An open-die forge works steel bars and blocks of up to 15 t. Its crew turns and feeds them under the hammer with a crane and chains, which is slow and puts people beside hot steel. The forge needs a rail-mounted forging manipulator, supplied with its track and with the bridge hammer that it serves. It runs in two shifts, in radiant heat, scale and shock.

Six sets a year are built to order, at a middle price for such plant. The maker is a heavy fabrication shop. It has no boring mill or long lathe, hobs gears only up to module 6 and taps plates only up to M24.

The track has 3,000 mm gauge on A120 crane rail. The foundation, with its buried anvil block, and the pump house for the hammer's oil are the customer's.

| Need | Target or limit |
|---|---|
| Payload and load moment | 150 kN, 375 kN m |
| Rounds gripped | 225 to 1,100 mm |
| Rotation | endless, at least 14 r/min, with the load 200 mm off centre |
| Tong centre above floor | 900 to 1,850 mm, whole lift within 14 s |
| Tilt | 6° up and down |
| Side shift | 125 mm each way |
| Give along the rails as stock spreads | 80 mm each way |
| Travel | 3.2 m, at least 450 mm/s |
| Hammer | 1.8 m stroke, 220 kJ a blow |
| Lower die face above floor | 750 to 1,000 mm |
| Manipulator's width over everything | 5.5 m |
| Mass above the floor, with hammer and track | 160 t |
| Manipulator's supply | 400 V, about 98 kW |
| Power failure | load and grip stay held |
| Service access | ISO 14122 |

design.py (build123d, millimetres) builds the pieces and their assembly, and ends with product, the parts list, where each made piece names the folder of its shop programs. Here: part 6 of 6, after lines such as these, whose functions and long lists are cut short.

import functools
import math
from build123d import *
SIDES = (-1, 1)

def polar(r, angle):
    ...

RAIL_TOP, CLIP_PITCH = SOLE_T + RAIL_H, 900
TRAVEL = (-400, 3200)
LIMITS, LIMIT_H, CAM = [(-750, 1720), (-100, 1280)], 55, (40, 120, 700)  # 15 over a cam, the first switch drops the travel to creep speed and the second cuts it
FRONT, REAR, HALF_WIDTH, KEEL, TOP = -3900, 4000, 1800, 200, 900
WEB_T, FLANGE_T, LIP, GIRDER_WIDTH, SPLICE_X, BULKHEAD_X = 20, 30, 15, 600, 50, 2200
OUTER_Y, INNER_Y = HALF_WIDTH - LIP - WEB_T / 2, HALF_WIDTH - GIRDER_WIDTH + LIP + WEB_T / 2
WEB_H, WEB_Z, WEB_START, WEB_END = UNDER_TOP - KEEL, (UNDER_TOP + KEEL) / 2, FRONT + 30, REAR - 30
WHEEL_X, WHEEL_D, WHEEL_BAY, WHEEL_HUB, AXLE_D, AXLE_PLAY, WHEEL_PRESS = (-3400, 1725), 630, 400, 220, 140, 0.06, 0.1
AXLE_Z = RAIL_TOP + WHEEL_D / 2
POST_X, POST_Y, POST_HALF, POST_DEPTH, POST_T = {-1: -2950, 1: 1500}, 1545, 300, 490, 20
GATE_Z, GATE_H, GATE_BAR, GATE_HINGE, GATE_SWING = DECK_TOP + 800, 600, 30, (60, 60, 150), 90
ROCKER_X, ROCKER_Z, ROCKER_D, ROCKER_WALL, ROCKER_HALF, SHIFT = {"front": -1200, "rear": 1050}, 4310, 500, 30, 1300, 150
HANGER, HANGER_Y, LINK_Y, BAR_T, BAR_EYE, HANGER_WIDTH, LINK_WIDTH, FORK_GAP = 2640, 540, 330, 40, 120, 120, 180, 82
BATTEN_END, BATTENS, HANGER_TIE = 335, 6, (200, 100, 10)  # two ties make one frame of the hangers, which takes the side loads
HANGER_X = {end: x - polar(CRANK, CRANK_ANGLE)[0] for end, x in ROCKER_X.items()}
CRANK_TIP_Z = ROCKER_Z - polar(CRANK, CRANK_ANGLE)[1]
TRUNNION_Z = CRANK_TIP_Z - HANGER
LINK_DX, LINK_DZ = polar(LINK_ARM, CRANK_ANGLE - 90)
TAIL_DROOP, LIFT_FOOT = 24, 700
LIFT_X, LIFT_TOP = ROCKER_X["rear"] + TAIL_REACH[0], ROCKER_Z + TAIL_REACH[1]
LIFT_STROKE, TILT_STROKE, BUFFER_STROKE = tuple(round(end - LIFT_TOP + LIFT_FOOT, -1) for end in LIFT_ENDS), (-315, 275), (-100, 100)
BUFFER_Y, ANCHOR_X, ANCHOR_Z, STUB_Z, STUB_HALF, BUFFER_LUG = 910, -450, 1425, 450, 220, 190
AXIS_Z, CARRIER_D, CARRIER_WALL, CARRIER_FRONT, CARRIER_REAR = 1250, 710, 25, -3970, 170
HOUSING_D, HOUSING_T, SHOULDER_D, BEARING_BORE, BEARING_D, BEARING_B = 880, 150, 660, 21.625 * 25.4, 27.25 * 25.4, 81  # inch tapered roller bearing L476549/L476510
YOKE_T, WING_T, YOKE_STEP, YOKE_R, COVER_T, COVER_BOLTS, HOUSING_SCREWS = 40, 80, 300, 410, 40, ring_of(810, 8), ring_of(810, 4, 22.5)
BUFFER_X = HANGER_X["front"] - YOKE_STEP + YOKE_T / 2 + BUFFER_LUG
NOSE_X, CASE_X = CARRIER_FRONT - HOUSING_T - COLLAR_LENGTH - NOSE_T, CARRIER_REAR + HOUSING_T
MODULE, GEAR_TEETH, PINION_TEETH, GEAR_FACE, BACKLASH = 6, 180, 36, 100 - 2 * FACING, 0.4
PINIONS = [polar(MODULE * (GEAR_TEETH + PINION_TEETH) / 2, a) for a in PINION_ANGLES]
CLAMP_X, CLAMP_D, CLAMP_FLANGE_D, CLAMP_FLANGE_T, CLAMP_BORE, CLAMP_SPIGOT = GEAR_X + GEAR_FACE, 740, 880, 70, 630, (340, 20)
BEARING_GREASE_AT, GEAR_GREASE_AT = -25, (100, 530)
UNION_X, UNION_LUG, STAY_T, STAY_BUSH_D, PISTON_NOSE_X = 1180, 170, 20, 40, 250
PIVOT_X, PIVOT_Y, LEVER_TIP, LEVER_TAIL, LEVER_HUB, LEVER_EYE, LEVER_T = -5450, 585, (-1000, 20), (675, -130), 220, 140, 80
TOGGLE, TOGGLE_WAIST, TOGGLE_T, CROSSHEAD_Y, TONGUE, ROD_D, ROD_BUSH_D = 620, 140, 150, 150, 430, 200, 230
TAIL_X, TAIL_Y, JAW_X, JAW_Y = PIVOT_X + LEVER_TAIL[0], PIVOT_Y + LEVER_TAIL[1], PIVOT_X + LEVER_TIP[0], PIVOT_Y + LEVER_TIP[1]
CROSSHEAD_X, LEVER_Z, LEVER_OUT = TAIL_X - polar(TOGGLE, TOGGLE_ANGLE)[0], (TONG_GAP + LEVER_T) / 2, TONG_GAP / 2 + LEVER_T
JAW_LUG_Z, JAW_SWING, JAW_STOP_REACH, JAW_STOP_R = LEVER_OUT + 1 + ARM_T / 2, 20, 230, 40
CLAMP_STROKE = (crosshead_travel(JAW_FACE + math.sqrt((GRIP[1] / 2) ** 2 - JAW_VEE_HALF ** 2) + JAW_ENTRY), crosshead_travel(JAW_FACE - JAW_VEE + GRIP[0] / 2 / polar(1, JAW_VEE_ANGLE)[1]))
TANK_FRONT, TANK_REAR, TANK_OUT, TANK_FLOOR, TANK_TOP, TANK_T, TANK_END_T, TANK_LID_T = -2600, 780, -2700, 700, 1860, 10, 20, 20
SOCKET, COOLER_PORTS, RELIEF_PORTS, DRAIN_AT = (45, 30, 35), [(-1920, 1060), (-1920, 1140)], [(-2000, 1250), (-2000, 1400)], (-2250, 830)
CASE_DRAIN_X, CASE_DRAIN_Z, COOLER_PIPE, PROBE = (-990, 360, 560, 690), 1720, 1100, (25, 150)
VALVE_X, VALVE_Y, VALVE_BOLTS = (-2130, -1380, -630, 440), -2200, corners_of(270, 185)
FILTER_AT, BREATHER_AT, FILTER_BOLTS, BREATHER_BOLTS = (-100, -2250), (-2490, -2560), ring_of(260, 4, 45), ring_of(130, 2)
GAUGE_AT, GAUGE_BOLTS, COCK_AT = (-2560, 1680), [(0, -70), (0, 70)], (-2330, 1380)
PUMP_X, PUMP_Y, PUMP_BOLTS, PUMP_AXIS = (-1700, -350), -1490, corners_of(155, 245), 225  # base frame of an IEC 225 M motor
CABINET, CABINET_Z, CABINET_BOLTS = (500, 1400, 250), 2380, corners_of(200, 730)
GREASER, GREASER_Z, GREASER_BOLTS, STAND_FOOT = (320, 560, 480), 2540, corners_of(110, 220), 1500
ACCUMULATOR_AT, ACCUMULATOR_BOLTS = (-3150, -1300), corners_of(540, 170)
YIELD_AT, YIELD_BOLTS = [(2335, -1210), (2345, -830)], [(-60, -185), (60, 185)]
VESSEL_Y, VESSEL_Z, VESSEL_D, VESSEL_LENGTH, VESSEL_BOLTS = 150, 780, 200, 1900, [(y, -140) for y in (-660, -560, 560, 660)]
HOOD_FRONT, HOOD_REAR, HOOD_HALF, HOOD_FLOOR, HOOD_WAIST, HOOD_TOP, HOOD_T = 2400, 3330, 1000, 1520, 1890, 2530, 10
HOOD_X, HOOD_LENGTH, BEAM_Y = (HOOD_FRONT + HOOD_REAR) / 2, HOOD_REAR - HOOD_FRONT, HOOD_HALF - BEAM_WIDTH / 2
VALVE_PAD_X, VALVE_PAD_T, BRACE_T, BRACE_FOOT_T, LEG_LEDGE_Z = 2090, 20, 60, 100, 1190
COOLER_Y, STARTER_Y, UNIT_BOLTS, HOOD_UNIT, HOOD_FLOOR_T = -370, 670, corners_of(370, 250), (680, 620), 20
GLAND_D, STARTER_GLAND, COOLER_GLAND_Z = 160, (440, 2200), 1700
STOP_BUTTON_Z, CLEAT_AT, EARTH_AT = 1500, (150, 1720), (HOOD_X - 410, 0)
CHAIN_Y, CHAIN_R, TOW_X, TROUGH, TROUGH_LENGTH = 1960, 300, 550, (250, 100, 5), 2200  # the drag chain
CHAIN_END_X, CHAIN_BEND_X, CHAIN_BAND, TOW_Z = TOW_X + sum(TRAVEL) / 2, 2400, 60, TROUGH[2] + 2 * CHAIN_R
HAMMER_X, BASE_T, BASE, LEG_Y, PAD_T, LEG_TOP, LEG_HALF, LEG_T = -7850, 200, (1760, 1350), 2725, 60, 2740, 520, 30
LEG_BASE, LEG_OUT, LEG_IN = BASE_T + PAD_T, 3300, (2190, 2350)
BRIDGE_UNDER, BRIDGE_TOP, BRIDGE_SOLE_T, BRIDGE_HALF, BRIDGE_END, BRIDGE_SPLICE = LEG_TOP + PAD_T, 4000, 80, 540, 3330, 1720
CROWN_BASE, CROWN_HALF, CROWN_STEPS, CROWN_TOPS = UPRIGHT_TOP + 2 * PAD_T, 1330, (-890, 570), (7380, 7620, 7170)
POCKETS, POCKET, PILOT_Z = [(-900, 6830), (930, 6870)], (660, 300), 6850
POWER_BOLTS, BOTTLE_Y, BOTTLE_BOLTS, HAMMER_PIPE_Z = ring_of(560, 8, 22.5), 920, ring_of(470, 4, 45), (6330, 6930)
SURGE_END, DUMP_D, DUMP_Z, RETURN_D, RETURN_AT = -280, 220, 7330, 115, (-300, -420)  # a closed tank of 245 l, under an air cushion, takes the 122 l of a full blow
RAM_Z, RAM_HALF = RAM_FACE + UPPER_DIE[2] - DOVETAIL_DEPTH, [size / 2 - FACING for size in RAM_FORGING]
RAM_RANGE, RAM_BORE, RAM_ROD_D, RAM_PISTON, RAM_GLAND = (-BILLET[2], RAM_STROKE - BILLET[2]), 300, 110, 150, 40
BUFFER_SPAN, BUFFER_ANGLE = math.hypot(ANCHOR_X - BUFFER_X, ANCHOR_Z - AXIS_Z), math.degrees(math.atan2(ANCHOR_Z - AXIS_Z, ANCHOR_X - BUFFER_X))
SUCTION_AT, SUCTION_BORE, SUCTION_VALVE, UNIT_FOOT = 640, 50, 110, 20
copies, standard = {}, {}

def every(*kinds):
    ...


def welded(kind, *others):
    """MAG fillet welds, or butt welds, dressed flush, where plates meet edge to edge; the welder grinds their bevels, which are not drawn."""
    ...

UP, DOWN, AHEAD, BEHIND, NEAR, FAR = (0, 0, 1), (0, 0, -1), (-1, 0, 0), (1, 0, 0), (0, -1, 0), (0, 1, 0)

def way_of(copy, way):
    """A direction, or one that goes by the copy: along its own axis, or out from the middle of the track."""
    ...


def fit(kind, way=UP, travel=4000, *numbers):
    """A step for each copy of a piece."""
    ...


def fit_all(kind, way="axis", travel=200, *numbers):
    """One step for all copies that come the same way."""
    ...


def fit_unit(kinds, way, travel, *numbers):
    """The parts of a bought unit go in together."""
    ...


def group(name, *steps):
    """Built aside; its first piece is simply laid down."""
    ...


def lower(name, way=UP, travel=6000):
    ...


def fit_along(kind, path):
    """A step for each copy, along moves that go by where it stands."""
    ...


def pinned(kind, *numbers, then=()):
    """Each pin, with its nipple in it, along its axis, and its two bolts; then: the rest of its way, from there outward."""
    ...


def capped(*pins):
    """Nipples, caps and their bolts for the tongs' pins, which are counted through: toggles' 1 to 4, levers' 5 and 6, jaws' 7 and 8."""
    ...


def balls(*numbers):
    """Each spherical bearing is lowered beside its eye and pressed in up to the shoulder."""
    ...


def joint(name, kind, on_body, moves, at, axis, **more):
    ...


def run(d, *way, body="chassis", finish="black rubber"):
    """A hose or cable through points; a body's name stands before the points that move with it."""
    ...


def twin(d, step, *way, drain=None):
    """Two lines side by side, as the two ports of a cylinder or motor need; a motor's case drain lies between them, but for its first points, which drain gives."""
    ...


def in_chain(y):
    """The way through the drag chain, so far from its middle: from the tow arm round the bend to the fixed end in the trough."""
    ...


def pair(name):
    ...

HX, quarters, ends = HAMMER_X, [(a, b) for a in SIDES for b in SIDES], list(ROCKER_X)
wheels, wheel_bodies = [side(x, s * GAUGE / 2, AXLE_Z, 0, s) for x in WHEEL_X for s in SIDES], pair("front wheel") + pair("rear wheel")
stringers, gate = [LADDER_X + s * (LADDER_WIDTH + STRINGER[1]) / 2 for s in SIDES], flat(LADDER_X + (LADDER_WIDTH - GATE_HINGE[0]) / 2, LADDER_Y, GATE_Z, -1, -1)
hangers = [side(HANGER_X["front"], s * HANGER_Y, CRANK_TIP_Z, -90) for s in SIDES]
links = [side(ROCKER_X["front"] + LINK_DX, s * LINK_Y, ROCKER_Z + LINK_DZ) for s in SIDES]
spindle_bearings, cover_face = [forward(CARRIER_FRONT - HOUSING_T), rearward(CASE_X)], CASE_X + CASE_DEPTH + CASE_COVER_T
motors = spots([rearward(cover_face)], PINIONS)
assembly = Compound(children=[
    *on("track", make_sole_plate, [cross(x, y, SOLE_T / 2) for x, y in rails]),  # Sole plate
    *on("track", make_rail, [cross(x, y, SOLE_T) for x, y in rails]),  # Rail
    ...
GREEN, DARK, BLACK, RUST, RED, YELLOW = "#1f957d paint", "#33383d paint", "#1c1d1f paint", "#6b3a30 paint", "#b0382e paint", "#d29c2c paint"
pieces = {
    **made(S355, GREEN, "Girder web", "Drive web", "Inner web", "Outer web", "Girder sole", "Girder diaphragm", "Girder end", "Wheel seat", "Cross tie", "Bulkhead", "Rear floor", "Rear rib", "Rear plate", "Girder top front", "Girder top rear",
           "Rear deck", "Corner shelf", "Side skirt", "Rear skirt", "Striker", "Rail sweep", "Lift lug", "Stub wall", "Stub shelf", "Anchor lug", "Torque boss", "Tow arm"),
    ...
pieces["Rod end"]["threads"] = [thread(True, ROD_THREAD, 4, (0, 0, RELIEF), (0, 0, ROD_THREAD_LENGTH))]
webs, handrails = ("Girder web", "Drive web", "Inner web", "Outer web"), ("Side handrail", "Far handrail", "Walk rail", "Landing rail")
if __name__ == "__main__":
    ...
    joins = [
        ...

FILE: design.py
        *welded("Crown face", "Crown floor", "Crown shell", "Crown end", "Crown step", "Crown shelf", "Crown roof", "Valve shelf", "Stage near", "Stage far"), *welded("Stage bracket", "Crown shell", "Crown end", "Stage near", "Stage far"),
        *welded("Stage near", "Stage near kerb", "Stage end kerb", "Stanchion shoe"), *welded("Stage far", "Stage far kerb", "Stage end kerb", "Stanchion shoe"), *welded("Stage stanchion", "Stanchion shoe", "Stage side rail", "Stage end rail", "Side knee rail", "End knee rail"),
    ]

    order = [{"put": every("Sole plate")[:1]}, *fit("Sole plate", UP, 500, *range(2, 7)), *fit("Rail", UP, 500), *fit_all("Rail clip", UP, 300), *fit_all("Stop sole", UP, 300), *fit_all("End stop", UP, 300), *fit_all("Limit cam", UP, 300), *fit("Chain trough", UP, 300)]
    order += group("frame", fit("Bulkhead"), fit("Inner web"), fit("Drive web"), fit("Cross tie"), fit("Girder sole"), fit("Girder diaphragm"), fit("Rear floor"), fit("Outer web", "out"), fit("Girder web", "out"),
                   fit("Girder end", AHEAD), fit("Wheel seat"), fit("Rear rib"), fit("Rear plate", BEHIND), fit("Lift lug"), fit("Stub wall"), fit("Stub shelf"), fit("Anchor lug"), fit("Girder top front"), fit("Girder top rear"),
                   fit("Rear deck"), fit("Corner shelf"), fit("Side skirt", "out"), fit("Front skirt", "out"), fit("Opening lintel", "out"), fit("Rear skirt", BEHIND), fit("Striker", DOWN), fit("Rail sweep", DOWN), fit("Torque boss", "in", 200), fit("Tow arm", FAR),
                   fit("Duct wall"), fit("Duct end"), fit("Tread block"), fit("Tread plate"), fit("Tread kerb"), fit("Tread chock"), fit("Hood leg"), fit("Hood leg ledge"), fit("Hood brace"), fit("Brace foot"), fit("Hood beam"), fit("Hood beam cap"), fit("Hood floor"), fit("Starter shelf"), fit("Valve pad"),
                   fit("Earth stud"), fit("Hood side"), fit("Hood far side"), fit("Hood front"), fit("Hood back"), fit_all("Lid lug", UP), fit("Hood side rim", "out"), fit("Hood end rim"),
                   fit("Tank gusset", NEAR), fit("Tank floor", NEAR), fit("Tank back"), fit("Tank front end"), fit("Tank rear end"), fit("Tank baffle"), fit("Cooler pipe"), fit("Tank face", NEAR), fit("Hatch ring", NEAR), fit("Tank lid"),
                   fit_all("Tank socket", UP, 50), fit("Suction valve"), fit("Cable cleat"), fit("Switch pad", "axis", 100, 1, 3, 4),
                   fit("Greaser stand"), fit("Tank end band", NEAR), fit("Tank band", NEAR), fit("Tank cover", NEAR), fit("Tank ledge", NEAR), fit("Tank end ledge", NEAR), fit("Tank end pad", NEAR), fit("Tank end rib", NEAR), fit("Gusset flange", DOWN),
                   *[group(f"bearing box {n}", fit("Bearing box", UP, 0, n), fit_unit(["Axle bearing outer", "Axle bearing inner"], "axis", 200, n)) for n in range(1, 9)],
                   *[group(f"wheel set {n}", fit("Driven axle" if n < 3 else "Rear axle", UP, 0, (n - 1) % 2 + 1), fit("Axle key", UP, 100, n), fit("Wheel", "out", 800, n),
                           *[lower(f"bearing box {k}", way_of(copies["Bearing box"][k - 1], "back"), 800) for k in (2 * n - 1, 2 * n)], fit("Axle key", UP, 100, n + 4) if n < 3 else []) + lower(f"wheel set {n}", DOWN, 1500) for n in range(1, 5)],
                   fit_all("Box bolt", DOWN, 800), fit_unit(["Travel drive", "Travel drive output"], "in", 400), fit("Torque bush", "in", 650), fit("Drive bolt", "axis", 650), fit_all("End buffer", "axis", 40),
                   balls(3, 4, 5, 6), fit("Cooler set"), fit_along("Starter cabinet", lambda at: [(0, -70, 0), (0, 0, 1200)]), fit_all("Hood unit bolt", UP, 1200), fit("Hood lid"), fit_all("Lid bolt"), fit_all("Grommet", AHEAD, 100),
                   fit("Hatch gasket", NEAR), fit("Hatch shim", NEAR), fit("Tank hatch", NEAR), fit_all("Hatch bolt"), fit("Limit switch", DOWN), fit_all("Switch bolt", DOWN, 100, 5, 6, 7, 8), fit("Valve bank", NEAR), fit("Return filter"), fit("Breather"),
                   fit("Level gauge", BEHIND), fit("Sample cock", "axis", 200), fit("Rear vessel", BEHIND), fit_all("Fitting bolt"), fit_all("Unit bolt", "axis", 80))
    order += lower("frame")
    cheeks = {1: (1, 2), 2: (3, 4), 3: (5,), 4: (6, 7)}
    for n, numbers in cheeks.items():
        order += group(f"post {n}", fit("Post foot", UP, 0, n), fit("Post wall", UP, 4000, n), fit("Post splayed wall", UP, 4000, n), fit("Post cheek", UP, 4000, *numbers),
                       fit("Post cheek drilled") if n == 3 else [], fit("Post cap", UP, 500, n)) + lower(f"post {n}")
    order += fit("Foot bolt", UP, 100) + fit("Control cabinet", FAR, 300) + fit_all("Cabinet bolt", "axis", 300) + fit("Switch pad", FAR, 100, 2) + fit("Stop button", "axis", 200, 1, 2) + fit_all("Switch bolt", "axis", 100, 1, 2, 3, 4)
    for n, name in enumerate(pair("lever"), 1):
        order += group(name, fit("Lever plate", UP, 0, 2 * n - 1), fit("Lever spacer", "axis", 300, 2 * n - 1, 2 * n), fit("Lever plate", "axis", 300, 2 * n), fit("Main bush", "axis", 300, 2 * n - 1, 2 * n), fit("Tong bush", "axis", 200, 7 + 2 * n, 8 + 2 * n))
        order += group(f"jaw {n}", fit("Jaw back", UP, 0, n), fit("Jaw lug", "out", 500, 2 * n - 1, 2 * n), fit("Jaw tooth", "in", 500, *range(12 * n - 11, 12 * n + 1)))
        order += group(f"toggle {n}", fit("Toggle link", UP, 0, n), fit("Tong bush", "axis", 200, *range(4 * n - 3, 4 * n + 1)))
        order += group(f"motor {n}", fit_unit(["Turn motor", "Turn motor shaft"], UP, 0, n), fit("Pinion", AHEAD, 300, n), fit("Pinion cap", AHEAD, 300, n), fit("Pinion bolt", AHEAD, 300, n))
    order += group("tong linkage", fit("Crosshead block"), fit("Crosshead plate", DOWN, 300, 1), fit("Crosshead plate", UP, 300, 2), fit("Pull rod", BEHIND, 300), fit("Rod end", BEHIND, 300),
                   fit_all("Guide shoe"), lower("toggle 1", NEAR, 800), lower("toggle 2", FAR, 800), fit("Tong pin", UP, 500, 3, 4), lower("near lever", NEAR, 1200), lower("far lever", FAR, 1200), fit("Tong pin", UP, 500, 1, 2), capped(1, 2, 3, 4))
    order += group("tong head", fit("Head flange"), fit("Head web", AHEAD), fit("Head cheek", AHEAD), fit("Head rib", AHEAD), fit("Rod bush", AHEAD, 1500))
    order += group("spindle", fit("Spindle"), fit("Spindle flange", AHEAD, 300), fit("Spindle collar", BEHIND, 5000), fit("Scale seal", BEHIND, 5000), fit("Spindle cone", BEHIND, 5000, 1), fit_all("Dowel", "axis", 100, 1, 2, 3, 4))
    order += group("case cover", fit("Case cover"), fit("Union stay", BEHIND, 300), fit("Stay bush", NEAR, 100))
    order += group("carrier", fit("Carrier tube"), fit("Carrier yoke", AHEAD, 4500, 3), fit("Carrier yoke", AHEAD, 4500, 2), fit("Carrier yoke", AHEAD, 4500, 1), fit("Winged yoke", AHEAD), fit("Trunnion lug", "out"), fit("Tilt lug", "out"), fit("Buffer lug", "out"),
                   fit("Front housing", AHEAD), fit("Rear housing", BEHIND), fit("Case back", BEHIND), fit("Case wall", BEHIND), fit_all("Link bush", "out", 300, 3, 4), balls(7, 8, 9, 10),
                   fit("Spindle cup", "axis", 400), fit("Front cover", AHEAD), fit_all("Cover bolt"), lower("spindle", AHEAD, 5000), fit("Spindle cone", BEHIND, 400, 2), fit("Gear spacer", BEHIND), fit("Ring gear", BEHIND), fit_all("Gear bolt"),
                   lower("tong head", AHEAD, 500), fit("Head bolt", "axis", 200), lower("tong linkage", AHEAD, 7500), fit("Main pin", UP, 800),
                   lower("jaw 1", AHEAD, 1200), lower("jaw 2", AHEAD, 1200), fit("Jaw pin", UP, 800), capped(5, 6, 7, 8),
                   fit_unit(["Clamp barrel", "Clamp piston", "Rotary union"], BEHIND, 1500), fit_all("Clamp bolt"), lower("case cover", BEHIND, 1500), fit_all("Case bolt"), fit_all("Dowel", "axis", 100, 5, 6), fit_all("Stay bolt"),
                   lower("motor 1", BEHIND, 1500), lower("motor 2", BEHIND, 1500),
                   fit_along("Motor bolt", lambda at: [(65, 0, 0), (0, round(0.4 * (at.Y - math.copysign(PINIONS[0][0], at.Y))), round(0.4 * (at.Z - AXIS_Z - PINIONS[0][1]))), (1200, 0, 0)]))
    order += lower("carrier")
    order += fit_unit(["Buffer barrel", "Buffer rod"], UP, 3000) + pinned("Ball pin", 5, 6, 7, 8, then=[(500, 0, 400), (0, 0, 3000)]) + [{"put": [pump], "path": [(0, 0, 1550), (way, 0, 0), (0, -2500, 0)]} for pump, way in zip(every("Pump set"), (50, -700))] + fit_all("Pump bolt")
    order += fit("Greaser") + fit_all("Greaser bolt", NEAR, 80)
    order += group("deck", fit("Deck sole front"), fit("Deck sole rear"), fit("Deck beam", DOWN), fit("Deck beam cap", DOWN), fit("Well end"), fit("Well side"), fit("Deck rib"), fit("Deck top front"), fit("Deck top rear"),
                   fit("Fascia end"), fit("Fascia pad"), fit("Fascia front", "out"), fit("Fascia middle", "out"), fit("Fascia rear", "out"))
    order += lower("deck") + fit("Cap bolt", DOWN, 400)
    for n, (hanger, link) in enumerate(zip(pair("hanger"), pair("link")), 1):
        order += group(hanger, fit("Hanger bar", UP, 0, 2 * n - 1), fit("Bar spacer", "axis", 300, *range(BATTENS * (n - 1) + 1, BATTENS * n + 1)), fit("Hanger bar", "axis", 300, 2 * n))
        order += group(link, fit("Link bar", UP, 0, 2 * n - 1), fit("Bar spacer", "axis", 300, 2 * (BATTENS + n) - 1, 2 * (BATTENS + n)), fit("Link bar", "axis", 300, 2 * n))
    order += group("hanger frame", lower("near hanger"), fit("Hanger tie", FAR, 300), lower("far hanger", FAR, 300)) + lower("hanger frame")
    order += fit_unit(["Tilt barrel", "Tilt rod"], UP, 4000) + fit_unit(["Lift barrel", "Lift rod"], UP, 4000) + pinned("Ball pin", 3, 4)
    order += pinned("Link pin", 3, 4, then=[(250, 0, 0), (0, 0, 4000)]) + pinned("Ball pin", 9, 10, then=[(250, 0, 0), (0, 0, 4000)])
    for n in range(1, 5):
        order += group(f"pedestal {n}", fit("Pedestal foot", UP, 0, n), fit("Pedestal saddle", UP, 1000, 2 * n - 1, 2 * n), fit("Pedestal sleeve", "axis", 1000, n - 1) if n > 1 else fit("Long sleeve", "axis", 1000) + fit("Sleeve band", "axis", 300),
                       fit("Sleeve end", "axis", 300, n), fit("Journal bush", "back", 400, n), fit_all("Journal bolt", "axis", 100, *range(8 * n - 7, 8 * n + 1)), fit("Rocker gaiter", "back", 300, n))
    for n, end in enumerate(ends, 1):
        both, shifter = (2 * n - 1, 2 * n), end.capitalize() + " shift "
        arm = fit("Link arm", "out", 1500) + fit("Lifting lug") if n == 1 else fit("Tail crank", "out", 1500)
        order += group(end + " shifter", fit_unit([shifter + "barrel", shifter + "rod"], UP, 0), fit("Swivel washer", FAR, 300, both[0]))
        order += group(end + " rocker", fit("Rocker tube", UP, 0, n), arm, fit("Crank" if n == 1 else "Rear crank", "out", 1500), fit("Swivel plate", NEAR, 300, n),
                       fit_all("Link bush", "out", 400, *((1, 2, 5, 6) if n == 1 else (7, 8))), balls(1, 2, 11, 12) if n == 2 else [],
                       lower(f"pedestal {both[0]}", NEAR, 1000), lower(f"pedestal {both[1]}", FAR, 1000), lower(end + " shifter", NEAR, 1000), fit_all(shifter + "bolt"), fit("Swivel washer", FAR, 3200, both[1]), fit("Swivel nut", FAR, 3200, n))
        order += fit_all("Pedestal shim", UP, 100, *both) + lower(end + " rocker")
    order += fit("Sleeve cover", FAR, 600) + fit_all("Sleeve cover bolt", FAR, 600) + fit_all("Pedestal bolt", UP, 100) + fit_all("Pedestal chock", UP, 100)
    order += lower("near link", DOWN, 1000) + lower("far link", DOWN, 1000) + pinned("Link pin", 1, 2) + pinned("Link pin", 5, 6, 7, 8, then=[(0, 0, -600)]) + pinned("Ball pin", 1, 2, 11, 12)
    order += fit("Accumulator bank", UP, 1500) + fit("Yield block", UP, 1500) + fit_all("Deck unit bolt", UP, 80)
    order += fit("Stanchion shoe", UP, 1000, *range(1, 19)) + fit("Stage stanchion", UP, 1000, 1, 2) + fit("Front knee rail", FAR) + fit("Front toe board", UP, 1000)
    order += fit("Stanchion", UP, 1000) + fit("Rail post", UP, 1000) + [step for rail in (*handrails, "End handrail", "Front handrail") for step in fit(rail, UP, 1000)] + fit_all("Handrail cap", UP, 1000, *range(1, 8))
    order += fit("Ladder step", FAR, 500) + fit("Ladder stay", FAR, 500) + fit("Ladder stringer", FAR, 500) + fit("Ladder rung", FAR, 500) + fit_unit(["Gate hinge", "Gate leaf"], FAR, 500)
    order += fit("Anvil cap") + fit("Sow block", AHEAD, 2000) + fit("Lower die", AHEAD, 2000) + fit("Anvil key", BEHIND, 1400) + fit("Billet", AHEAD, 2500) + fit("Hammer base")
    for n in (1, 2):
        both = (2 * n - 1, 2 * n)
        order += group(f"leg {n}", fit("Leg foot", UP, 0, n), fit("Leg face", UP, 4000, *both), fit("Leg outer wall", UP, 4000, n), fit("Leg inner wall", "in", 1500, n), fit("Leg gusset", UP, 4000, *range(6 * n - 5, 6 * n + 1)), fit("Leg cap", UP, 500, n))
        order += lower(f"leg {n}")
        order += group(f"upright {n}", fit("Upright foot", UP, 0, n), fit("Upright face", UP, 4000, *both), fit("Upright inner wall", UP, 4000, n), fit("Upright outer wall", "out", 1500, n),
                       fit("Upright plinth", UP, 4000, *both), fit("Upright head band", UP, 500, *both), fit("Upright cap", UP, 500, n))
    order += fit("Leg bolt", UP, 200)
    order += group("bridge", fit("Bridge sole"), fit("Bridge sole end"), fit("Bridge web"), fit("Bridge web end"), fit("Bridge wall"), fit("Lower guide"), fit("Guide cheek"), fit("Bridge band"), fit("Bridge rib"), fit("Bridge end rib"), fit("Bridge stiffener"), fit("Bridge boss", UP, 200),
                   fit("Bridge top"), fit("Bridge top end"), fit("Apron face", DOWN), fit("Apron end", DOWN), fit("Apron sole", DOWN), fit_all("Liner shim", UP, 2000), fit("Guide liner", UP, 2000), fit_all("Liner screw", "axis", 100))
    order += lower("bridge") + fit_all("Bridge bolt")
    order += fit("Switch pad", "axis", 100, 5, 6) + fit("Stop button", "axis", 200, 3) + fit("Guide oiler") + fit_all("Switch bolt", "axis", 300, 9, 10, 11, 12)
    order += group("ram", fit("Ram"), fit("Upper die", AHEAD, 1000), fit("Die key", BEHIND, 1000)) + lower("ram")
    order += lower("upright 1") + lower("upright 2") + fit_along("Upright bolt", lambda at: [(0, 0, 200), (math.copysign(300, at.X - HX), 0, 0)])
    order += group("crown", fit("Crown floor"), fit("Crown face"), fit("Valve shelf"), fit("Surge floor"), fit("Crown shell"), fit("Crown end"), fit("Crown step"), fit("Surge wall"), fit("Crown shelf"), fit("Crown roof"),
                   fit("Stage bracket", "out"), fit("Stage near", NEAR), fit("Stage far", FAR), fit("Stage near kerb"), fit("Stage far kerb"), fit("Stage end kerb"), fit("Stanchion shoe", UP, 1000, *range(19, 35)),
                   fit("Stage stanchion", UP, 4000, 4, 5, 17, 18), fit("End knee rail", AHEAD), fit("Stage stanchion", UP, 4000, 3, *range(6, 17)), fit("Side knee rail", NEAR), fit("Stage side rail"), fit("Stage end rail"), fit_all("Handrail cap", UP, 1000, *range(8, 12)),
                   fit("Pilot valve", BEHIND, 300), fit_all("Pilot bolt"))
    order += lower("crown") + fit_all("Crown bolt") + fit("Hammer valve", BEHIND, 1600) + fit_along("Hammer valve bolt", lambda at: [(0, 0, 60), (math.copysign(1000, at.X - HX), 0, 0)])
    order += fit_unit(["Power cylinder", "Ram rod"], UP, 6000) + fit("Power bolt", UP, 150) + fit_along("Ram bolt", lambda at: [(0, 0, 700), (math.copysign(1500, at.X - HX), 0, 0)]) + fit("Gas bottle") + fit_all("Bottle bolt")

    joints = [
        joint("travel", "slide", "track", "chassis", (WHEEL_X[0], 0, RAIL_TOP), BEHIND, range=TRAVEL, lifts_off=True),
        *[joint(body, "hinge", "chassis", body, tuple(wheel.position), FAR) for body, wheel in zip(wheel_bodies, wheels)],
        joint("side shift", "slide", "chassis", "front shifter", (ROCKER_X["front"], -ROCKER_HALF, ROCKER_Z), FAR, range=(-SHIFT, SHIFT)),
        joint("rear shift", "slide", "chassis", "rear shifter", (ROCKER_X["rear"], -ROCKER_HALF, ROCKER_Z), FAR, range=(-SHIFT, SHIFT)),
        *[joint(end + " rocker", "hinge", end + " shifter", end + " rocker", (x, -ROCKER_HALF, ROCKER_Z), FAR) for end, x in ROCKER_X.items()],
        *[joint(body, "hinge", "front rocker", body, tuple(frame.position), FAR) for body, frame in zip(["hanger"] + pair("link"), hangers[:1] + links)],
        joint("trunnion", "hinge", "hanger", "carrier", (HANGER_X["front"], -HANGER_Y, TRUNNION_Z), FAR),
        joint("rotate", "hinge", "carrier", "spindle", (CASE_X, 0, AXIS_Z), BEHIND),
        *[joint(body, "hinge", "carrier", body, tuple(frame.position), BEHIND) for body, frame in zip(pair("pinion")[::-1], motors)],
        joint("clamp", "slide", "spindle", "crosshead", (CLAMP_X, 0, AXIS_Z), BEHIND, range=CLAMP_STROKE, after={"near jaw": 16, "far jaw": -16}),  # on the smallest round the jaws have swivelled parallel
        joint("billet", "slide", "spindle", "billet", (JAW_X, 0, AXIS_Z), AHEAD, range=(0, 2500), loose=True),  # the jaws hold it by friction, and it lies on the die once they open
        joint("ram", "slide", "track", "ram", (HX, 0, RAM_Z), UP, range=RAM_RANGE),
        joint("gate", "hinge", "chassis", "gate", tuple(gate.position), UP, range=(0, GATE_SWING), holds_by=["Gate hinge-1", "Gate leaf-1"]),
    ]
    loops = []
    for n, s, hand, second in zip((1, 2), SIDES, ("near ", "far "), ("", "far ")):
        buffer_way = (-polar(1, BUFFER_ANGLE)[0], 0, -polar(1, BUFFER_ANGLE)[1])
        lift_foot, anchor, trunnion = (LIFT_X, s * LINK_Y, LIFT_FOOT), (ANCHOR_X, s * BUFFER_Y, ANCHOR_Z), (HANGER_X["rear"], s * HANGER_Y, TRUNNION_Z)
        joints += [
            joint(hand + "lift foot", "ball", "chassis", hand + "lift rod", lift_foot, UP),
            joint(second + "lift", "slide", hand + "lift rod", hand + "lift barrel", lift_foot, UP, range=LIFT_STROKE),
            joint(hand + "tilt foot", "ball", "carrier", hand + "tilt barrel", trunnion, UP),
            joint(second + "tilt", "slide", hand + "tilt barrel", hand + "tilt rod", trunnion, UP, range=TILT_STROKE),
            joint(hand + "buffer foot", "ball", "chassis", hand + "buffer barrel", anchor, buffer_way),
            joint(second + "buffer", "slide", hand + "buffer barrel", hand + "buffer rod", anchor, buffer_way, range=BUFFER_STROKE, holds_by=[f"Buffer {part}-{n}" for part in ("barrel", "rod")]),  # oil pressure centres it, and it gives way as the billet spreads
            joint(hand + "lever", "hinge", "spindle", hand + "lever", (PIVOT_X, s * PIVOT_Y, AXIS_Z), UP),
            joint(hand + "toggle", "hinge", "crosshead", hand + "toggle", (CROSSHEAD_X, s * CROSSHEAD_Y, AXIS_Z), UP),
            joint(hand + "jaw", "hinge", hand + "lever", hand + "jaw", (JAW_X, s * JAW_Y, AXIS_Z), UP, range=(-JAW_SWING, JAW_SWING), holds_by="load"),  # the billet lines it up; empty, it swings to a stop
        ]
        loops += [
            {"between": [hand + "link", "rear rocker"], "at": (ROCKER_X["rear"] + LINK_DX, s * LINK_Y, ROCKER_Z + LINK_DZ), "axis": FAR},
            {"between": [hand + "lift barrel", "rear rocker"], "type": "ball", "at": (LIFT_X, s * LINK_Y, LIFT_TOP), "axis": FAR},
            {"between": [hand + "tilt rod", "rear rocker"], "type": "ball", "at": (HANGER_X["rear"], s * HANGER_Y, CRANK_TIP_Z), "axis": FAR},
            {"between": [hand + "buffer rod", "carrier"], "type": "ball", "at": (BUFFER_X, s * BUFFER_Y, AXIS_Z), "axis": FAR},
            {"between": [hand + "toggle", hand + "lever"], "at": (TAIL_X, s * TAIL_Y, AXIS_Z), "axis": UP},
        ]

    # Oil: two pumps, 320 l/min at 14 MPa, feed five valve banks by a header; every bank's return reaches the filter, and the case drains go straight to the tank.
    #   Bank 1 accumulators and main relief; 2 front shift, buffers; 3 tilt; 4 rear shift, travel, tong motors; 5 lift, clamp.
    #   The lift's check valve is in bank 5, and the yield blocks hang on the cylinders' side of it, so that the tongs sink with a blow.
    #   The clamp opens at 5 MPa, so that its rod does not buckle. The rotary union and the clamp's check valve keep the grip while it turns.
    #   The controller keeps both shift cylinders level, and limits the tilt at low lift, where floor and ties are near.
    #   While the dies hold the billet the shift floats. Each buffer has relief valves of its own, so that the two take yaw, and the ball-ended tilt cylinders only push and pull.
    # 400 V, 200 A: trailing cable 4 x 70 mm2 to the isolator and fuses of the starter cabinet, whose earth bar is led to a stud on the frame;
    #   from its contactors 4 x 25 mm2 to each 45 kW pump motor (81 A), 4 x 2.5 mm2 to the cooler (15 A), and a multicore to the control cabinet.
    # 24 V, 40 A from the control cabinet: an 18-core cable from the amplifiers to each bank (3 x 1.5 A, pressure sensor, brake valve);
    #   a screened cable from each encoder (travel, rotation) and transducer (lift, tilt, both shifts) and from the level and filter switches;
    #   3 x 1.5 mm2 to the grease pump. The desk's cable, both limit switches and the far stop button come in by the multicore.
    # Four stop buttons and the desk's work a two-channel relay that drops the contactors and the valves' 24 V, and, through the desk's cable, that of the hammer's pilot:
    #   the travel brakes set by their springs, check valves keep lift, tilt and grip, and the load-holding valve and the rod catcher keep the ram.
    # In a blow the oil under the hammer's piston, 430 l/s, leaves by the quick-drain valve and DN 200 at 14 m/s for the surge tank, which empties by DN 100 as the ram rises.
    # The desk, and the pump house that gives the hammer its oil, are left out: their lines end in floor ducts. Of the drag chain only the two side bands are drawn
    # Between two bodies a line hangs or arches free, with slack for the whole range; its points there are given to the nearer body
    (b1, b2, b3, b4), port_z, top_z, face_y, back_y = VALVE_X, TANK_TOP + 100, TANK_TOP + 210, VALVE_Y - 140, VALVE_Y + 140
    drape_y, tilt_x, motor_x, (motor_y, motor_z), gland_z = TANK_OUT - 75, HANGER_X["rear"], cover_face + 235, PINIONS[0], CABINET_Z - CABINET[1] / 2
    motor_z, pad_z, drive_y, pump_z = AXIS_Z + motor_z, HOOD_WAIST + VALVE_PAD_T, INNER_Y - WEB_T / 2 - 520, TOP + PUMP_AXIS
    tilt_port, lift_port, yoke_top, nose = 104, 146, AXIS_Z + YOKE_R + 6, CARRIER_FRONT - HOUSING_T / 2 - BEARING_GREASE_AT
    (filter_x, filter_y), cleat_z, drive_x = FILTER_AT, TOP + 40, WHEEL_X[0]
    drains = [[(x, SOCKET[2] - HALF_WIDTH, CASE_DRAIN_Z), (x, 130 - HALF_WIDTH, CASE_DRAIN_Z - 15)] for x in CASE_DRAIN_X]
    near_valve, far_valve, far_sill = POCKETS[0][0], POCKETS[1][0], POCKETS[1][1] - POCKET[1] / 2
    hoses = [
        *twin(50, (0, 80, 0), (-1310, -2280, 4210), (-1400, -2280, 4080), (-1460, -2260, 3500), (b2 - 95, -2230, 2500), (b2 - 95, -2230, top_z)),
        *twin(36, (0, 60, 0), (990, -2190, ROCKER_Z), (760, -2170, 4230), (540, -2150, 3980), (390, -2150, 3510), (170, -2130, 2900), (60, -2110, 2400), (50, -2110, 2130), (b4 - 280, -2110, port_z)),
        run(45, (b1 + 95, face_y, port_z), (-2010, -2600, 1990), (-1940, drape_y, 1780), (-1510, drape_y, 1190), (-920, drape_y, 1060), (-350, drape_y, 1300), (-20, drape_y, 1820), (150, -2600, 2030), (b4 - 95, face_y, port_z)),
        run(45, (b1 - 95, face_y, port_z), (-2130, -2620, 2010), (-2020, drape_y, 1700), (-1600, drape_y, 1040), (-980, drape_y, 800), (-440, drape_y, 1050), (-40, drape_y, 1490), (170, drape_y, 1880), (380, -2580, 2020), (b4 + 95, face_y, port_z)),
        run(45, (b2 + 95, face_y, port_z), (-1260, -2500, 2010), (-1170, -2720, 1990), (-1070, -2800, 1790), (-850, drape_y, 1660), (-530, -2790, 1930), (-330, -2620, 2100), (-230, -2430, 2180), (-150, -2320, 2200)),
        run(36, (b1 - 280, -2290, port_z), (-2560, -2380, 2000), (-2680, -2620, 1990), (-2560, -2790, 1820), (-2300, drape_y, 1660), (-2060, -2830, 1700), (-1800, -2790, 1950), (-1560, -2560, 2010), (b2 - 95, face_y, port_z)),
        *[run(60, (x, filter_y, port_z + 30), (filter_x + s * 85, filter_y, port_z + 30)) for s, x in zip(SIDES, (b3 + 280, b4 - 280))],
        *[run(36, (b1 - 245, -2240, z), (-2600, -2330, z + 110), (-2850, -2380, z + 50), (x, -2350, z - 180), (x + 50, -2170, low + 230), (TANK_FRONT - 220, y - 40, low + 20), (TANK_FRONT - SOCKET[2], y, low))
          for (x, z), (y, low) in zip(((-3090, 2170), (-2980, 2090)), RELIEF_PORTS)],
        *[run(50, (a + 95, -2100, top_z), (a + 120, -2080, 2290), ((a + b) / 2, -2060, 2460), (b - 120, -2080, 2290), (b - 95, -2100, top_z), finish=DARK) for a, b in ((b1, b2), (b2, b3))],
        run(50, (b3 + 95, -2100, top_z), (-500, -2080, 2290), (-270, -2000, 2440), (80, -2000, 2440), (310, -2080, 2290), (b4 - 95, -2100, top_z), finish=DARK),
        *[run(60, (x + SUCTION_AT, PUMP_Y - 110, pump_z), (x + SUCTION_AT, SUCTION_VALVE - HALF_WIDTH, pump_z)) for x in PUMP_X],
        *[run(45, (x + SUCTION_AT, PUMP_Y, pump_z + 110), (x + SUCTION_AT, PUMP_Y - 20, 1650), (port + 20, -1800, port_z), (port, back_y, port_z)) for x, port in zip(PUMP_X, (b2 + 250, b4 - 250))],
        *[run(16, *drain, (x, PUMP_Y - 20, 1550), (x, PUMP_Y, pump_z + 110)) for x, drain in zip(CASE_DRAIN_X, drains[:2])],
        *twin(40, (0, -70, 50), (b4 + 280, -2230, port_z), (920, -2230, 1860), (1000, -2170, 1580), (880, -2050, 1200), (860, -1650, 975), (860, -1250, 975), (820, -1100, 840), (600, -1110, 500),
              *[(x, -1130, 390) for x in range(200, -2700, -400)], (-2900, -1120, 390), (-3080, -950, 440), (-3170, -740, 550), (drive_x + 65, -drive_y, 575), drain=[*drains[3], (780, -1660, 1400), (850, -1620, 1080), (860, -1480, 985)]),
        *twin(32, (60, 0, 0), (drive_x, 45 - drive_y, 590), (drive_x, -550, 540), (drive_x - 30, -480, 330), (drive_x - 60, -300, 250), (drive_x - 60, 300, 250), (drive_x - 30, 480, 330), (drive_x, 550, 540), (drive_x, drive_y - 45, 590), drain=[]),
        *twin(50, (90, 0, 0), (b4 + 95, back_y, port_z), (b4 + 110, -1780, 1960), (620, -1450, 1600), (motor_x, -1150, 1130), (motor_x, -880, 1190), "carrier", (motor_x, -780, motor_z - 190), (motor_x, -motor_y - 175, motor_z), drain=drains[2]),
        *twin(40, (80, 0, 0), "carrier", (motor_x, -motor_y + 124, motor_z + 124), (motor_x, 0, motor_z + 250), (motor_x, motor_y - 124, motor_z + 124), drain=[]),
        *twin(50, (0, 0, 70), (b4 + 280, -2110, port_z + 20), (950, -2020, 1880), (1040, -1850, 1540), (1050, -1500, 1300), (1150, -1180, 1330), (1560, -1000, 1500), (1620, -950, 1880), (VALVE_PAD_X - 280, -950, pad_z + 130)),
        *twin(50, (0, 60, 0), (VALVE_PAD_X - 280, -800, pad_z + 130), (1600, -770, 1910), (1520, -680, 1450), (1600, -700, 930), (1360, -760, 750), "carrier", (UNION_X, -620, AXIS_Z - 350), (UNION_X, -400, AXIS_Z - 25), (UNION_X, -108, AXIS_Z)),
        *twin(50, (70, 0, 0), (b3 + 95, back_y, port_z), (-520, -1780, 2030), (-470, -1540, 2500), (-390, -1290, 2900), (-280, -1020, 2780), "near tilt barrel", (tilt_x, -870, 2330), (tilt_x, -HANGER_Y - tilt_port, 2200)),
        *twin(40, (70, 0, 0), "near tilt barrel", (tilt_x, tilt_port - HANGER_Y, 2200), (tilt_x, 0, 2130), "far tilt barrel", (tilt_x, HANGER_Y - tilt_port, 2200)),
        *twin(25, (50, 0, 0), (b2 - 95, back_y, port_z), (-1440, -1750, 2020), (-1250, -1300, 2150), "near buffer barrel", (-1050, -BUFFER_Y - 30, 1800), (-1050, -BUFFER_Y, 1454)),
        *twin(25, (50, 0, 0), "near buffer barrel", (-1050, -BUFFER_Y, 1294), (-1090, -BUFFER_Y - 30, 1120), (-1420, -1030, 850), "chassis", (-1100, -1020, 480), (-1050, -700, 240), (-1050, 700, 240), (-1100, 1020, 480),
              "far buffer barrel", (-1420, 1030, 850), (-1090, BUFFER_Y + 30, 1120), (-1050, BUFFER_Y, 1294)),
        *twin(50, (0, 70, 0), (VALVE_PAD_X + 95, -BEAM_Y, pad_z + 210), (VALVE_PAD_X + 95, -BEAM_Y + 10, 2450), (2220, -830, 2870), (2370, -650, 3110), (2550, -420, 2910), "near lift barrel", (2400, -LINK_Y, 2610), (LIFT_X + lift_port, -LINK_Y, 2560)),
        *twin(40, (70, 0, 0), "near lift barrel", (LIFT_X, lift_port - LINK_Y, 2480), (LIFT_X, 0, 2455), "far lift barrel", (LIFT_X, LINK_Y - lift_port, 2480)),
        run(50, (VALVE_PAD_X - 95, -BEAM_Y + 100, pad_z + 210), (2000, -770, 2600), (2050, -770, 3500), (2080, -800, 3950), (YIELD_AT[1][0] - 120, YIELD_AT[1][1], 4180)),
        run(50, (YIELD_AT[1][0], YIELD_AT[1][1] - 150, 4200), (YIELD_AT[0][0], YIELD_AT[0][1] + 150, 4200)),
        run(16, (WEB_END + WEB_T + 120, VESSEL_Y - VESSEL_LENGTH / 2, VESSEL_Z), (4110, -900, 820), (4060, -960, 940), (3950, -1000, 960), (3800, -1010, 960), (2450, -1100, 960), (2280, -1110, 960), (2205, -1120, 1080), (2210, -1120, 1300), (2230, -1120, 3200), (2215, -875, 3560), (2190, -875, 3900),
            (2130, -1100, 4000), (YIELD_AT[0][0] - 120, YIELD_AT[0][1], 4050)),
        run(50, (b1 + 95, back_y, port_z), (-1850, -1750, 1950), (-1500, -1150, 2150), (-1400, -870, 2600), (-1480, -865, 3400), (-1650, -860, 3850), (-1850, -1000, 4000), (-2300, -1250, 3950),
            (ACCUMULATOR_AT[0] + 620, ACCUMULATOR_AT[1], 4020), (ACCUMULATOR_AT[0] + 490, ACCUMULATOR_AT[1], 4020)),
        run(50, (b1 + 250, back_y, port_z + 60), (-1800, -1800, 2150), (-1400, -1200, 2300), (-1300, -870, 2650), (-1380, -865, 3400), (-1560, -855, 3850), (-1800, -900, 4080), (-2300, -1200, 4150), (ACCUMULATOR_AT[0] + 490, ACCUMULATOR_AT[1], 4200)),
        *twin(32, (0, 0, COOLER_PORTS[1][1] - COOLER_PORTS[0][1]), (TANK_REAR + SOCKET[2], COOLER_PORTS[0][0], 1100), (900, -1810, 1130), (895, -1500, 1150), (1100, -1080, 1150), (1650, -740, 1200), (2060, -600, 1500),
              (HOOD_FRONT - 130, COOLER_Y - 30, COOLER_GLAND_Z - 15), (HOOD_FRONT, COOLER_Y, COOLER_GLAND_Z), (HOOD_X - 340, COOLER_Y, COOLER_GLAND_Z)),
        run(8, (-60, -1300, 2600), (-40, -1080, 3050), (30, -650, 3250), (70, -220, 2600), "carrier", (50, 0, 1800), (-100, 0, yoke_top + 10), (-300, 0, yoke_top), (-600, 0, yoke_top), (nose + 700, 0, yoke_top), (nose + 400, 0, yoke_top),
            (nose + 120, 0, yoke_top + 80), (nose + 25, 0, yoke_top + 75), (nose, 0, AXIS_Z + HOUSING_D / 2)),
        run(10, (60, -1300, 2600), (130, -1080, 3050), (380, -650, 3250), (540, -100, 2650), "carrier", (cover_face + 110, 80, 1950), (cover_face + 70, GEAR_GREASE_AT[0], AXIS_Z + GEAR_GREASE_AT[1] + 20), (cover_face, GEAR_GREASE_AT[0], AXIS_Z + GEAR_GREASE_AT[1])),
        run(90, (HX, far_valve + 240, HAMMER_PIPE_Z[1]), (HX, 1400, HAMMER_PIPE_Z[1]), (HX, 1870, 7280), (HX, 2430, 7040), (HX, 3190, 6500), (HX, 4200, 6400), (HX, 4580, 5800), (HX, 4580, 0), body="track", finish=DARK),
        run(DUMP_D, (HX, -195, DUMP_Z), (HX, SURGE_END, DUMP_Z), body="track", finish=DARK),
        run(RETURN_D, *[(HX + RETURN_AT[0], RETURN_AT[1], z) for z in (CROWN_TOPS[2] - BAR_T, 6950)], (HX - 300, -250, 6500), (HX - 280, 300, 6340), (HX - 40, 900, HAMMER_PIPE_Z[0]), (HX, 1270, HAMMER_PIPE_Z[0]), (HX, 1600, HAMMER_PIPE_Z[0]),
            (HX, 3200, 6360), (HX, 4050, 6260), (HX, 4380, 5700), (HX, 4380, 0), body="track", finish=DARK),
        run(90, (HX + 250, far_valve - 240, 6830), (HX + 250, near_valve + 240, 6830), body="track", finish=DARK),
        run(90, (HX, near_valve + 240, 6780), (HX, -420, 6780), (HX, -210, 6860), (HX, -130, CROWN_TOPS[1] - 600), body="track", finish=DARK),
        *[run(6, (HX - BRIDGE_HALF - 15 * t, s * 34, BRIDGE_TOP + 40), (HX - 520 - 15 * t, s * 300, BRIDGE_TOP + 15), *[(HX + x, s * 525, BRIDGE_TOP + 15) for x in (-400, -300, 200) if t > 0],
              (HX + t * 300 - 30, s * 515, BRIDGE_TOP + 15), (HX + t * 290, s * 505, BRIDGE_TOP), body="track", finish="copper") for s, t in quarters],
        run(90, (HX, BOTTLE_Y, far_sill + 260), (HX, BOTTLE_Y, CROWN_TOPS[2]), body="track", finish=DARK),
        run(16, (HX + LEG_HALF + 65, 70, PILOT_Z + 40), (HX + LEG_HALF + 60, 500, 6890), (HX + LEG_HALF + 20, 720, 6890), (HX + 450, far_valve - 150, far_sill + 170), body="track", finish=DARK),
        run(30, (HX, BOTTLE_Y + 180, 7600), (HX, 1400, 7720), (HX, 1660, 7800), (HX, 1740, 7550), (HX + 150, 1600, 7150), (HX + 200, CROWN_HALF, 7050), body="track", finish=RUST),
    ]
    starter, control = (lambda y, z: [(HOOD_X - 340, STARTER_GLAND[0] + y, STARTER_GLAND[1] + z), (HOOD_FRONT - 80, STARTER_GLAND[0] + y, STARTER_GLAND[1] + z)]), (lambda x, y: [(x, y, gland_z), (x, y, gland_z - 100)])
    to_tank = lambda k: control(1300 + 20 * k, -1230) + [(1160, -1220, 1540 - 15 * k), (1000, -1400, 1680 - 15 * k), (900, -1750 - 20 * k, 1900), (650, -1830 - 20 * k, TANK_TOP + 40)]
    trailing = lambda x, y: [(x + 150, 1375 - y, cleat_z), (x, 1560, cleat_z), (x, CLEAT_AT[1], cleat_z), (x, 1820, cleat_z), (x + 40, CHAIN_Y + y - 20, 850), (TOW_X - 220, CHAIN_Y + y, 665), *in_chain(y),
                             (CHAIN_END_X - 150, CHAIN_Y + y, 35), (CHAIN_END_X - 350, CHAIN_Y + y, 0)]
    wires = [
        run(42, *starter(40, 20), (2130, 620, 2200), (1900, 1080, 1950), (1500, 1200, 1300), (900, 1200, 980), *trailing(CLEAT_AT[0] - 30, 25)),
        run(18, *starter(45, -30), (2150, 660, 2150), (1930, 1110, 1900), (1520, 1240, 1270), (900, 1245, 970), *trailing(CLEAT_AT[0] + 35, -30)),
        *[run(CHAIN_BAND, *in_chain(s * 85), finish="black plastic") for s in SIDES],
        run(10, (HOOD_X - 300, STARTER_Y - 310, 2000), (HOOD_X - 330, 270, 1960), (EARTH_AT[0] + 10, 110, 1700), (EARTH_AT[0], 40, 1600), (EARTH_AT[0], 6, HOOD_FLOOR + HOOD_FLOOR_T + 30), finish="#b5c227 plastic"),
        *[run(28, *starter(-40, 18 * s), (2200 + 18 * s, 150, 2000), (2200 + 18 * s, 0, 1400), (2050, 0, 1050 - 25 * s), (1760, -130, 920 - 18 * s), (1690, -880, 830 - 18 * s), (1200, -1000, 980 - 18 * s), (500, -1230, 1400 - 18 * s), (x + 400, -1330 + 20 * s, 1480), (x + 170, PUMP_Y + 50, 1390))
          for s, x in zip(SIDES, PUMP_X[::-1])],
        run(14, (HOOD_X, STARTER_Y - 310, 2000), (HOOD_X, COOLER_Y + 310, 2000)),
        run(18, *starter(0, -45), (2280, 100, 1950), (2260, -450, 1900), (2050, -480, 1500), (1760, -660, 1420), *control(1700, -1100)[::-1]),
        run(8, *starter(0, 45), (2150, 600, 2260), (2000, 1200, 2000), (1880, 1700, 1760), (1780, 1826, STOP_BUTTON_Z + 200), (POST_X[1] + 34, 1826, STOP_BUTTON_Z + 200)),
        *[run(8, *starter(a - 15, 55), (2110 + a, 600, 2250), (1880 + a, 1050, 1990), (1480 + a, 1160, 1320), (880, 1160 + a, 990), (330 + a, 1300 + a, TOP + 10), (260 + a, 1600, TOP + 10), (250 + a, 1790, TOP + 12), (240 + a, 1840, TOP - 30),
              (140 + a, 1810, 700), (x + 150, 1815, 320), (x + 70, 1815, 205), (x + 40, 1785, 185), *[(x + 20, b, 192) for b in range(1700, y + 40, -120)], (x, y + 20, 175)) for a, (x, y) in zip((-12, 0), LIMITS)],
        *[run(16, *to_tank(k), *[(a, -1830 - 20 * k, TANK_TOP + 25) for a in (400, -330, -1080, -1830) if a > x + 200], (x + 20, -1980, TANK_TOP + 45), (x, back_y, TANK_TOP + 50)) for k, x in enumerate(VALVE_X)],
        run(16, *control(1720, -1200), (1850, -1190, 1560), (1990, -1170, 1880), (VALVE_PAD_X - 95, -BEAM_Y - 140, pad_z + 100)),
        run(10, *control(1350, -1150), (1150, -1150, 1600), (700, -1450, 1750), (120, -1600, 2050), (60, -1600, GREASER_Z - GREASER[1] / 2)),
        run(8, *to_tank(4), (50, -1950, TANK_TOP + 30), (filter_x, filter_y + 85, TANK_TOP + 100)),
        run(8, *to_tank(5)[:-1], (830, -2300, 1830), (TANK_REAR + 25, GAUGE_AT[0] + 30, GAUGE_AT[1])),
        run(8, *control(1600, -1120), (1500, -1130, 1000), (900, -1190, 520), *[(x, -1207, 425) for x in range(400, -2900, -400)], (-3000, -1170, 460), (-3150, -900, 680), (drive_x + 60, -drive_y - 10, 700), (drive_x, -drive_y, AXLE_Z + 155)),
        run(8, *control(1450, -1100), (1350, -950, 1100), (1200, -800, 900), (1070, -650, 1200), "carrier", (1050, -motor_y - 60, motor_z - 80), (cover_face + 390, -motor_y, motor_z)),
        run(8, *control(1400, -1100), (1150, -1050, 1600), (700, -1000, 2400), (380, -900, 2950), "near tilt barrel", (100, -650, 2600), (tilt_x + 110, -HANGER_Y, 2400)),
        run(8, *control(1650, -1080), (1700, -900, 1300), (1740, -620, 1250), (1720, -480, 1800), "near lift barrel", (LIFT_X - 240, -LINK_Y - 30, 2280), (LIFT_X - 150, -LINK_Y, 2350)),
        run(8, *to_tank(6), (300, -2000, 2100), (240, -2060, 2900), (440, -2080, 3510), (600, -2080, 3980), (800, -2090, 4200), (992, -2090, ROCKER_Z)),
        run(8, *to_tank(7), (400, -1900, TANK_TOP + 90), (-300, -1900, TANK_TOP + 50), (-900, -1900, TANK_TOP + 50), (-1100, -1920, TANK_TOP + 90), (-1400, -2020, 2500), (-1400, -2180, 3500), (-1350, -2180, 4000), (-1300, -2180, 4110)),
        run(8, *to_tank(8)[:-1], (650, -1830, TANK_TOP + 20), (400, -1812, TANK_TOP + 10), (200, -1812, TANK_TOP + 10), (-2200, -1812, TANK_TOP + 10), (-2400, -1812, TANK_TOP + 10), (-2620, -1850, TANK_TOP + 15), (-2650, -2100, 1750), (TANK_FRONT - 36, TANK_OUT + 230, 1640), (TANK_FRONT - 36, TANK_OUT + 200, STOP_BUTTON_Z + 34)),
        run(10, (HX + LEG_HALF + 65, 70, PILOT_Z), (HX + LEG_HALF + 40, 400, 6650), (HX + LEG_HALF + 30, 1250, 6550), (HX + 400, 2350, 6600), (HX + 100, 3200, 6400), (HX + 70, 4050, 6260), (HX + 70, 4380, 5700), (HX + 70, 4380, 0), body="track"),
        run(8, (HX - LEG_HALF - 36, LEG_Y, STOP_BUTTON_Z - 34), (HX - LEG_HALF - 20, LEG_Y + 60, 1100), (HX - LEG_HALF - 15, LEG_OUT, 700), (HX - 450, 3600, 150), (HX - 200, 4000, 20), (HX + 40, 4300, 0), body="track"),
    ]

    bodies = {}
    for copy in (copy for kind in copies.values() for copy in kind):
        bodies.setdefault(copy["body"], []).append(copy["name"])

    product = {
        "name": "Rail-bound forging manipulator, 150 kN, with bridge hammer",
        "yearly": 6,
        "pieces": pieces,
        "bodies": bodies,
        "joins": joins,
        "joints": joints,
        "loops": loops,
        "stops": [{"joint": "travel", "at": reach, "between": [f"End buffer-{n}", f"End stop-{n}"]} for reach, n in zip(TRAVEL, (1, 3))]
        + [{"joint": "ram", "at": RAM_RANGE[0], "between": ["Upper die-1", "Lower die-1"]}]
        + [{"joint": "buffer", "at": reach, "between": ["Buffer barrel-1", "Buffer rod-1"]} for reach in BUFFER_STROKE]
        + [{"joint": jaw, "at": s * JAW_SWING, "between": [f"Jaw back-{n}", f"Lever plate-{2 * n}"]} for n, jaw in enumerate(pair("jaw"), 1) for s in SIDES],
        "couples": [
            *[{"follows": body, "drive": "travel", "friction": True, "crossed": True, "between": [f"Wheel-{n}", rail]} for n, (body, rail) in enumerate(zip(wheel_bodies, ("Rail-2", "Rail-5", "Rail-3", "Rail-6")), 1)],
            *[{"follows": body, "drive": "rotate", "ratio": -GEAR_TEETH / PINION_TEETH, "between": [f"Pinion-{n}", "Ring gear-1"]} for n, body in enumerate(pair("pinion")[::-1], 1)],
        ],
        # Rated at 14 MPa and peak at 16, on the side that bears the load; twin cylinders and motors are counted together.
        # The brake of a cylinder is its load-holding valve. The front wheels drive and brake: they carry over 320 kN empty, and 650 kN at the full load moment.
        "drives": [
            {"joint": "travel", "by": ["Travel drive-1", "Travel drive output-1"], "rated": 45000, "peak": 48000, "speed": 500, "brake": True},
            {"joint": "lift", "by": ["Lift barrel-1", "Lift rod-1"], "rated": 1030000, "peak": 1180000, "speed": 70, "brake": True},
            {"joint": "tilt", "by": ["Tilt barrel-1", "Tilt rod-1"], "rated": 712000, "peak": 814000, "speed": 80, "brake": True},
            {"joint": "side shift", "by": ["Front shift barrel-1", "Front shift rod-1"], "rated": 943000, "peak": 1078000, "speed": 50, "brake": True},
            {"joint": "rotate", "by": ["Turn motor-1", "Turn motor shaft-1"], "rated": 36000, "peak": 41000, "speed": 96, "brake": True},
            {"joint": "clamp", "by": ["Clamp barrel-1", "Clamp piston-1"], "rated": 3500000, "peak": 4000000, "speed": 21, "brake": True},
            {"joint": "ram", "by": ["Power cylinder-1", "Ram rod-1"], "rated": 850000, "peak": 970000, "speed": 7000, "brake": True},  # oil lifts it; gas and its weight give the blow's speed
        ],
        "tools": [{"on": "Head cheek-1", "at": (JAW_X, 0, AXIS_Z), "payload_kg": 15000}],
        "cables": hoses + wires,
        "order": order,
        "show": [
            {"move": {"ram": 1100}, "seconds": 0.5},
            {"move": {"lift": -300, "tilt": 100}, "seconds": 0.9},
            {"move": {"travel": 1900, "rotate": 180, "side shift": 120}, "seconds": 1.5},
            {"move": {"travel": 200, "side shift": 0}, "seconds": 1.1},
            {"move": {"lift": 0, "tilt": 0}, "seconds": 0.8},
            {"move": {"ram": 0}, "seconds": 0.3},
            {"move": {"ram": 1100}, "seconds": 0.4},
            {"move": {"clamp": -110}, "seconds": 0.7},
        ],
        "stands": False,
        "mounted": every("Sole plate", "Stop sole", "Chain trough", "Hammer base", "Anvil cap"),  # grouted to the foundation, whose anchors and buried anvil block are left out
        "spec": {"grams": 141000000, "volts": 400, "watts": 98000},
    }
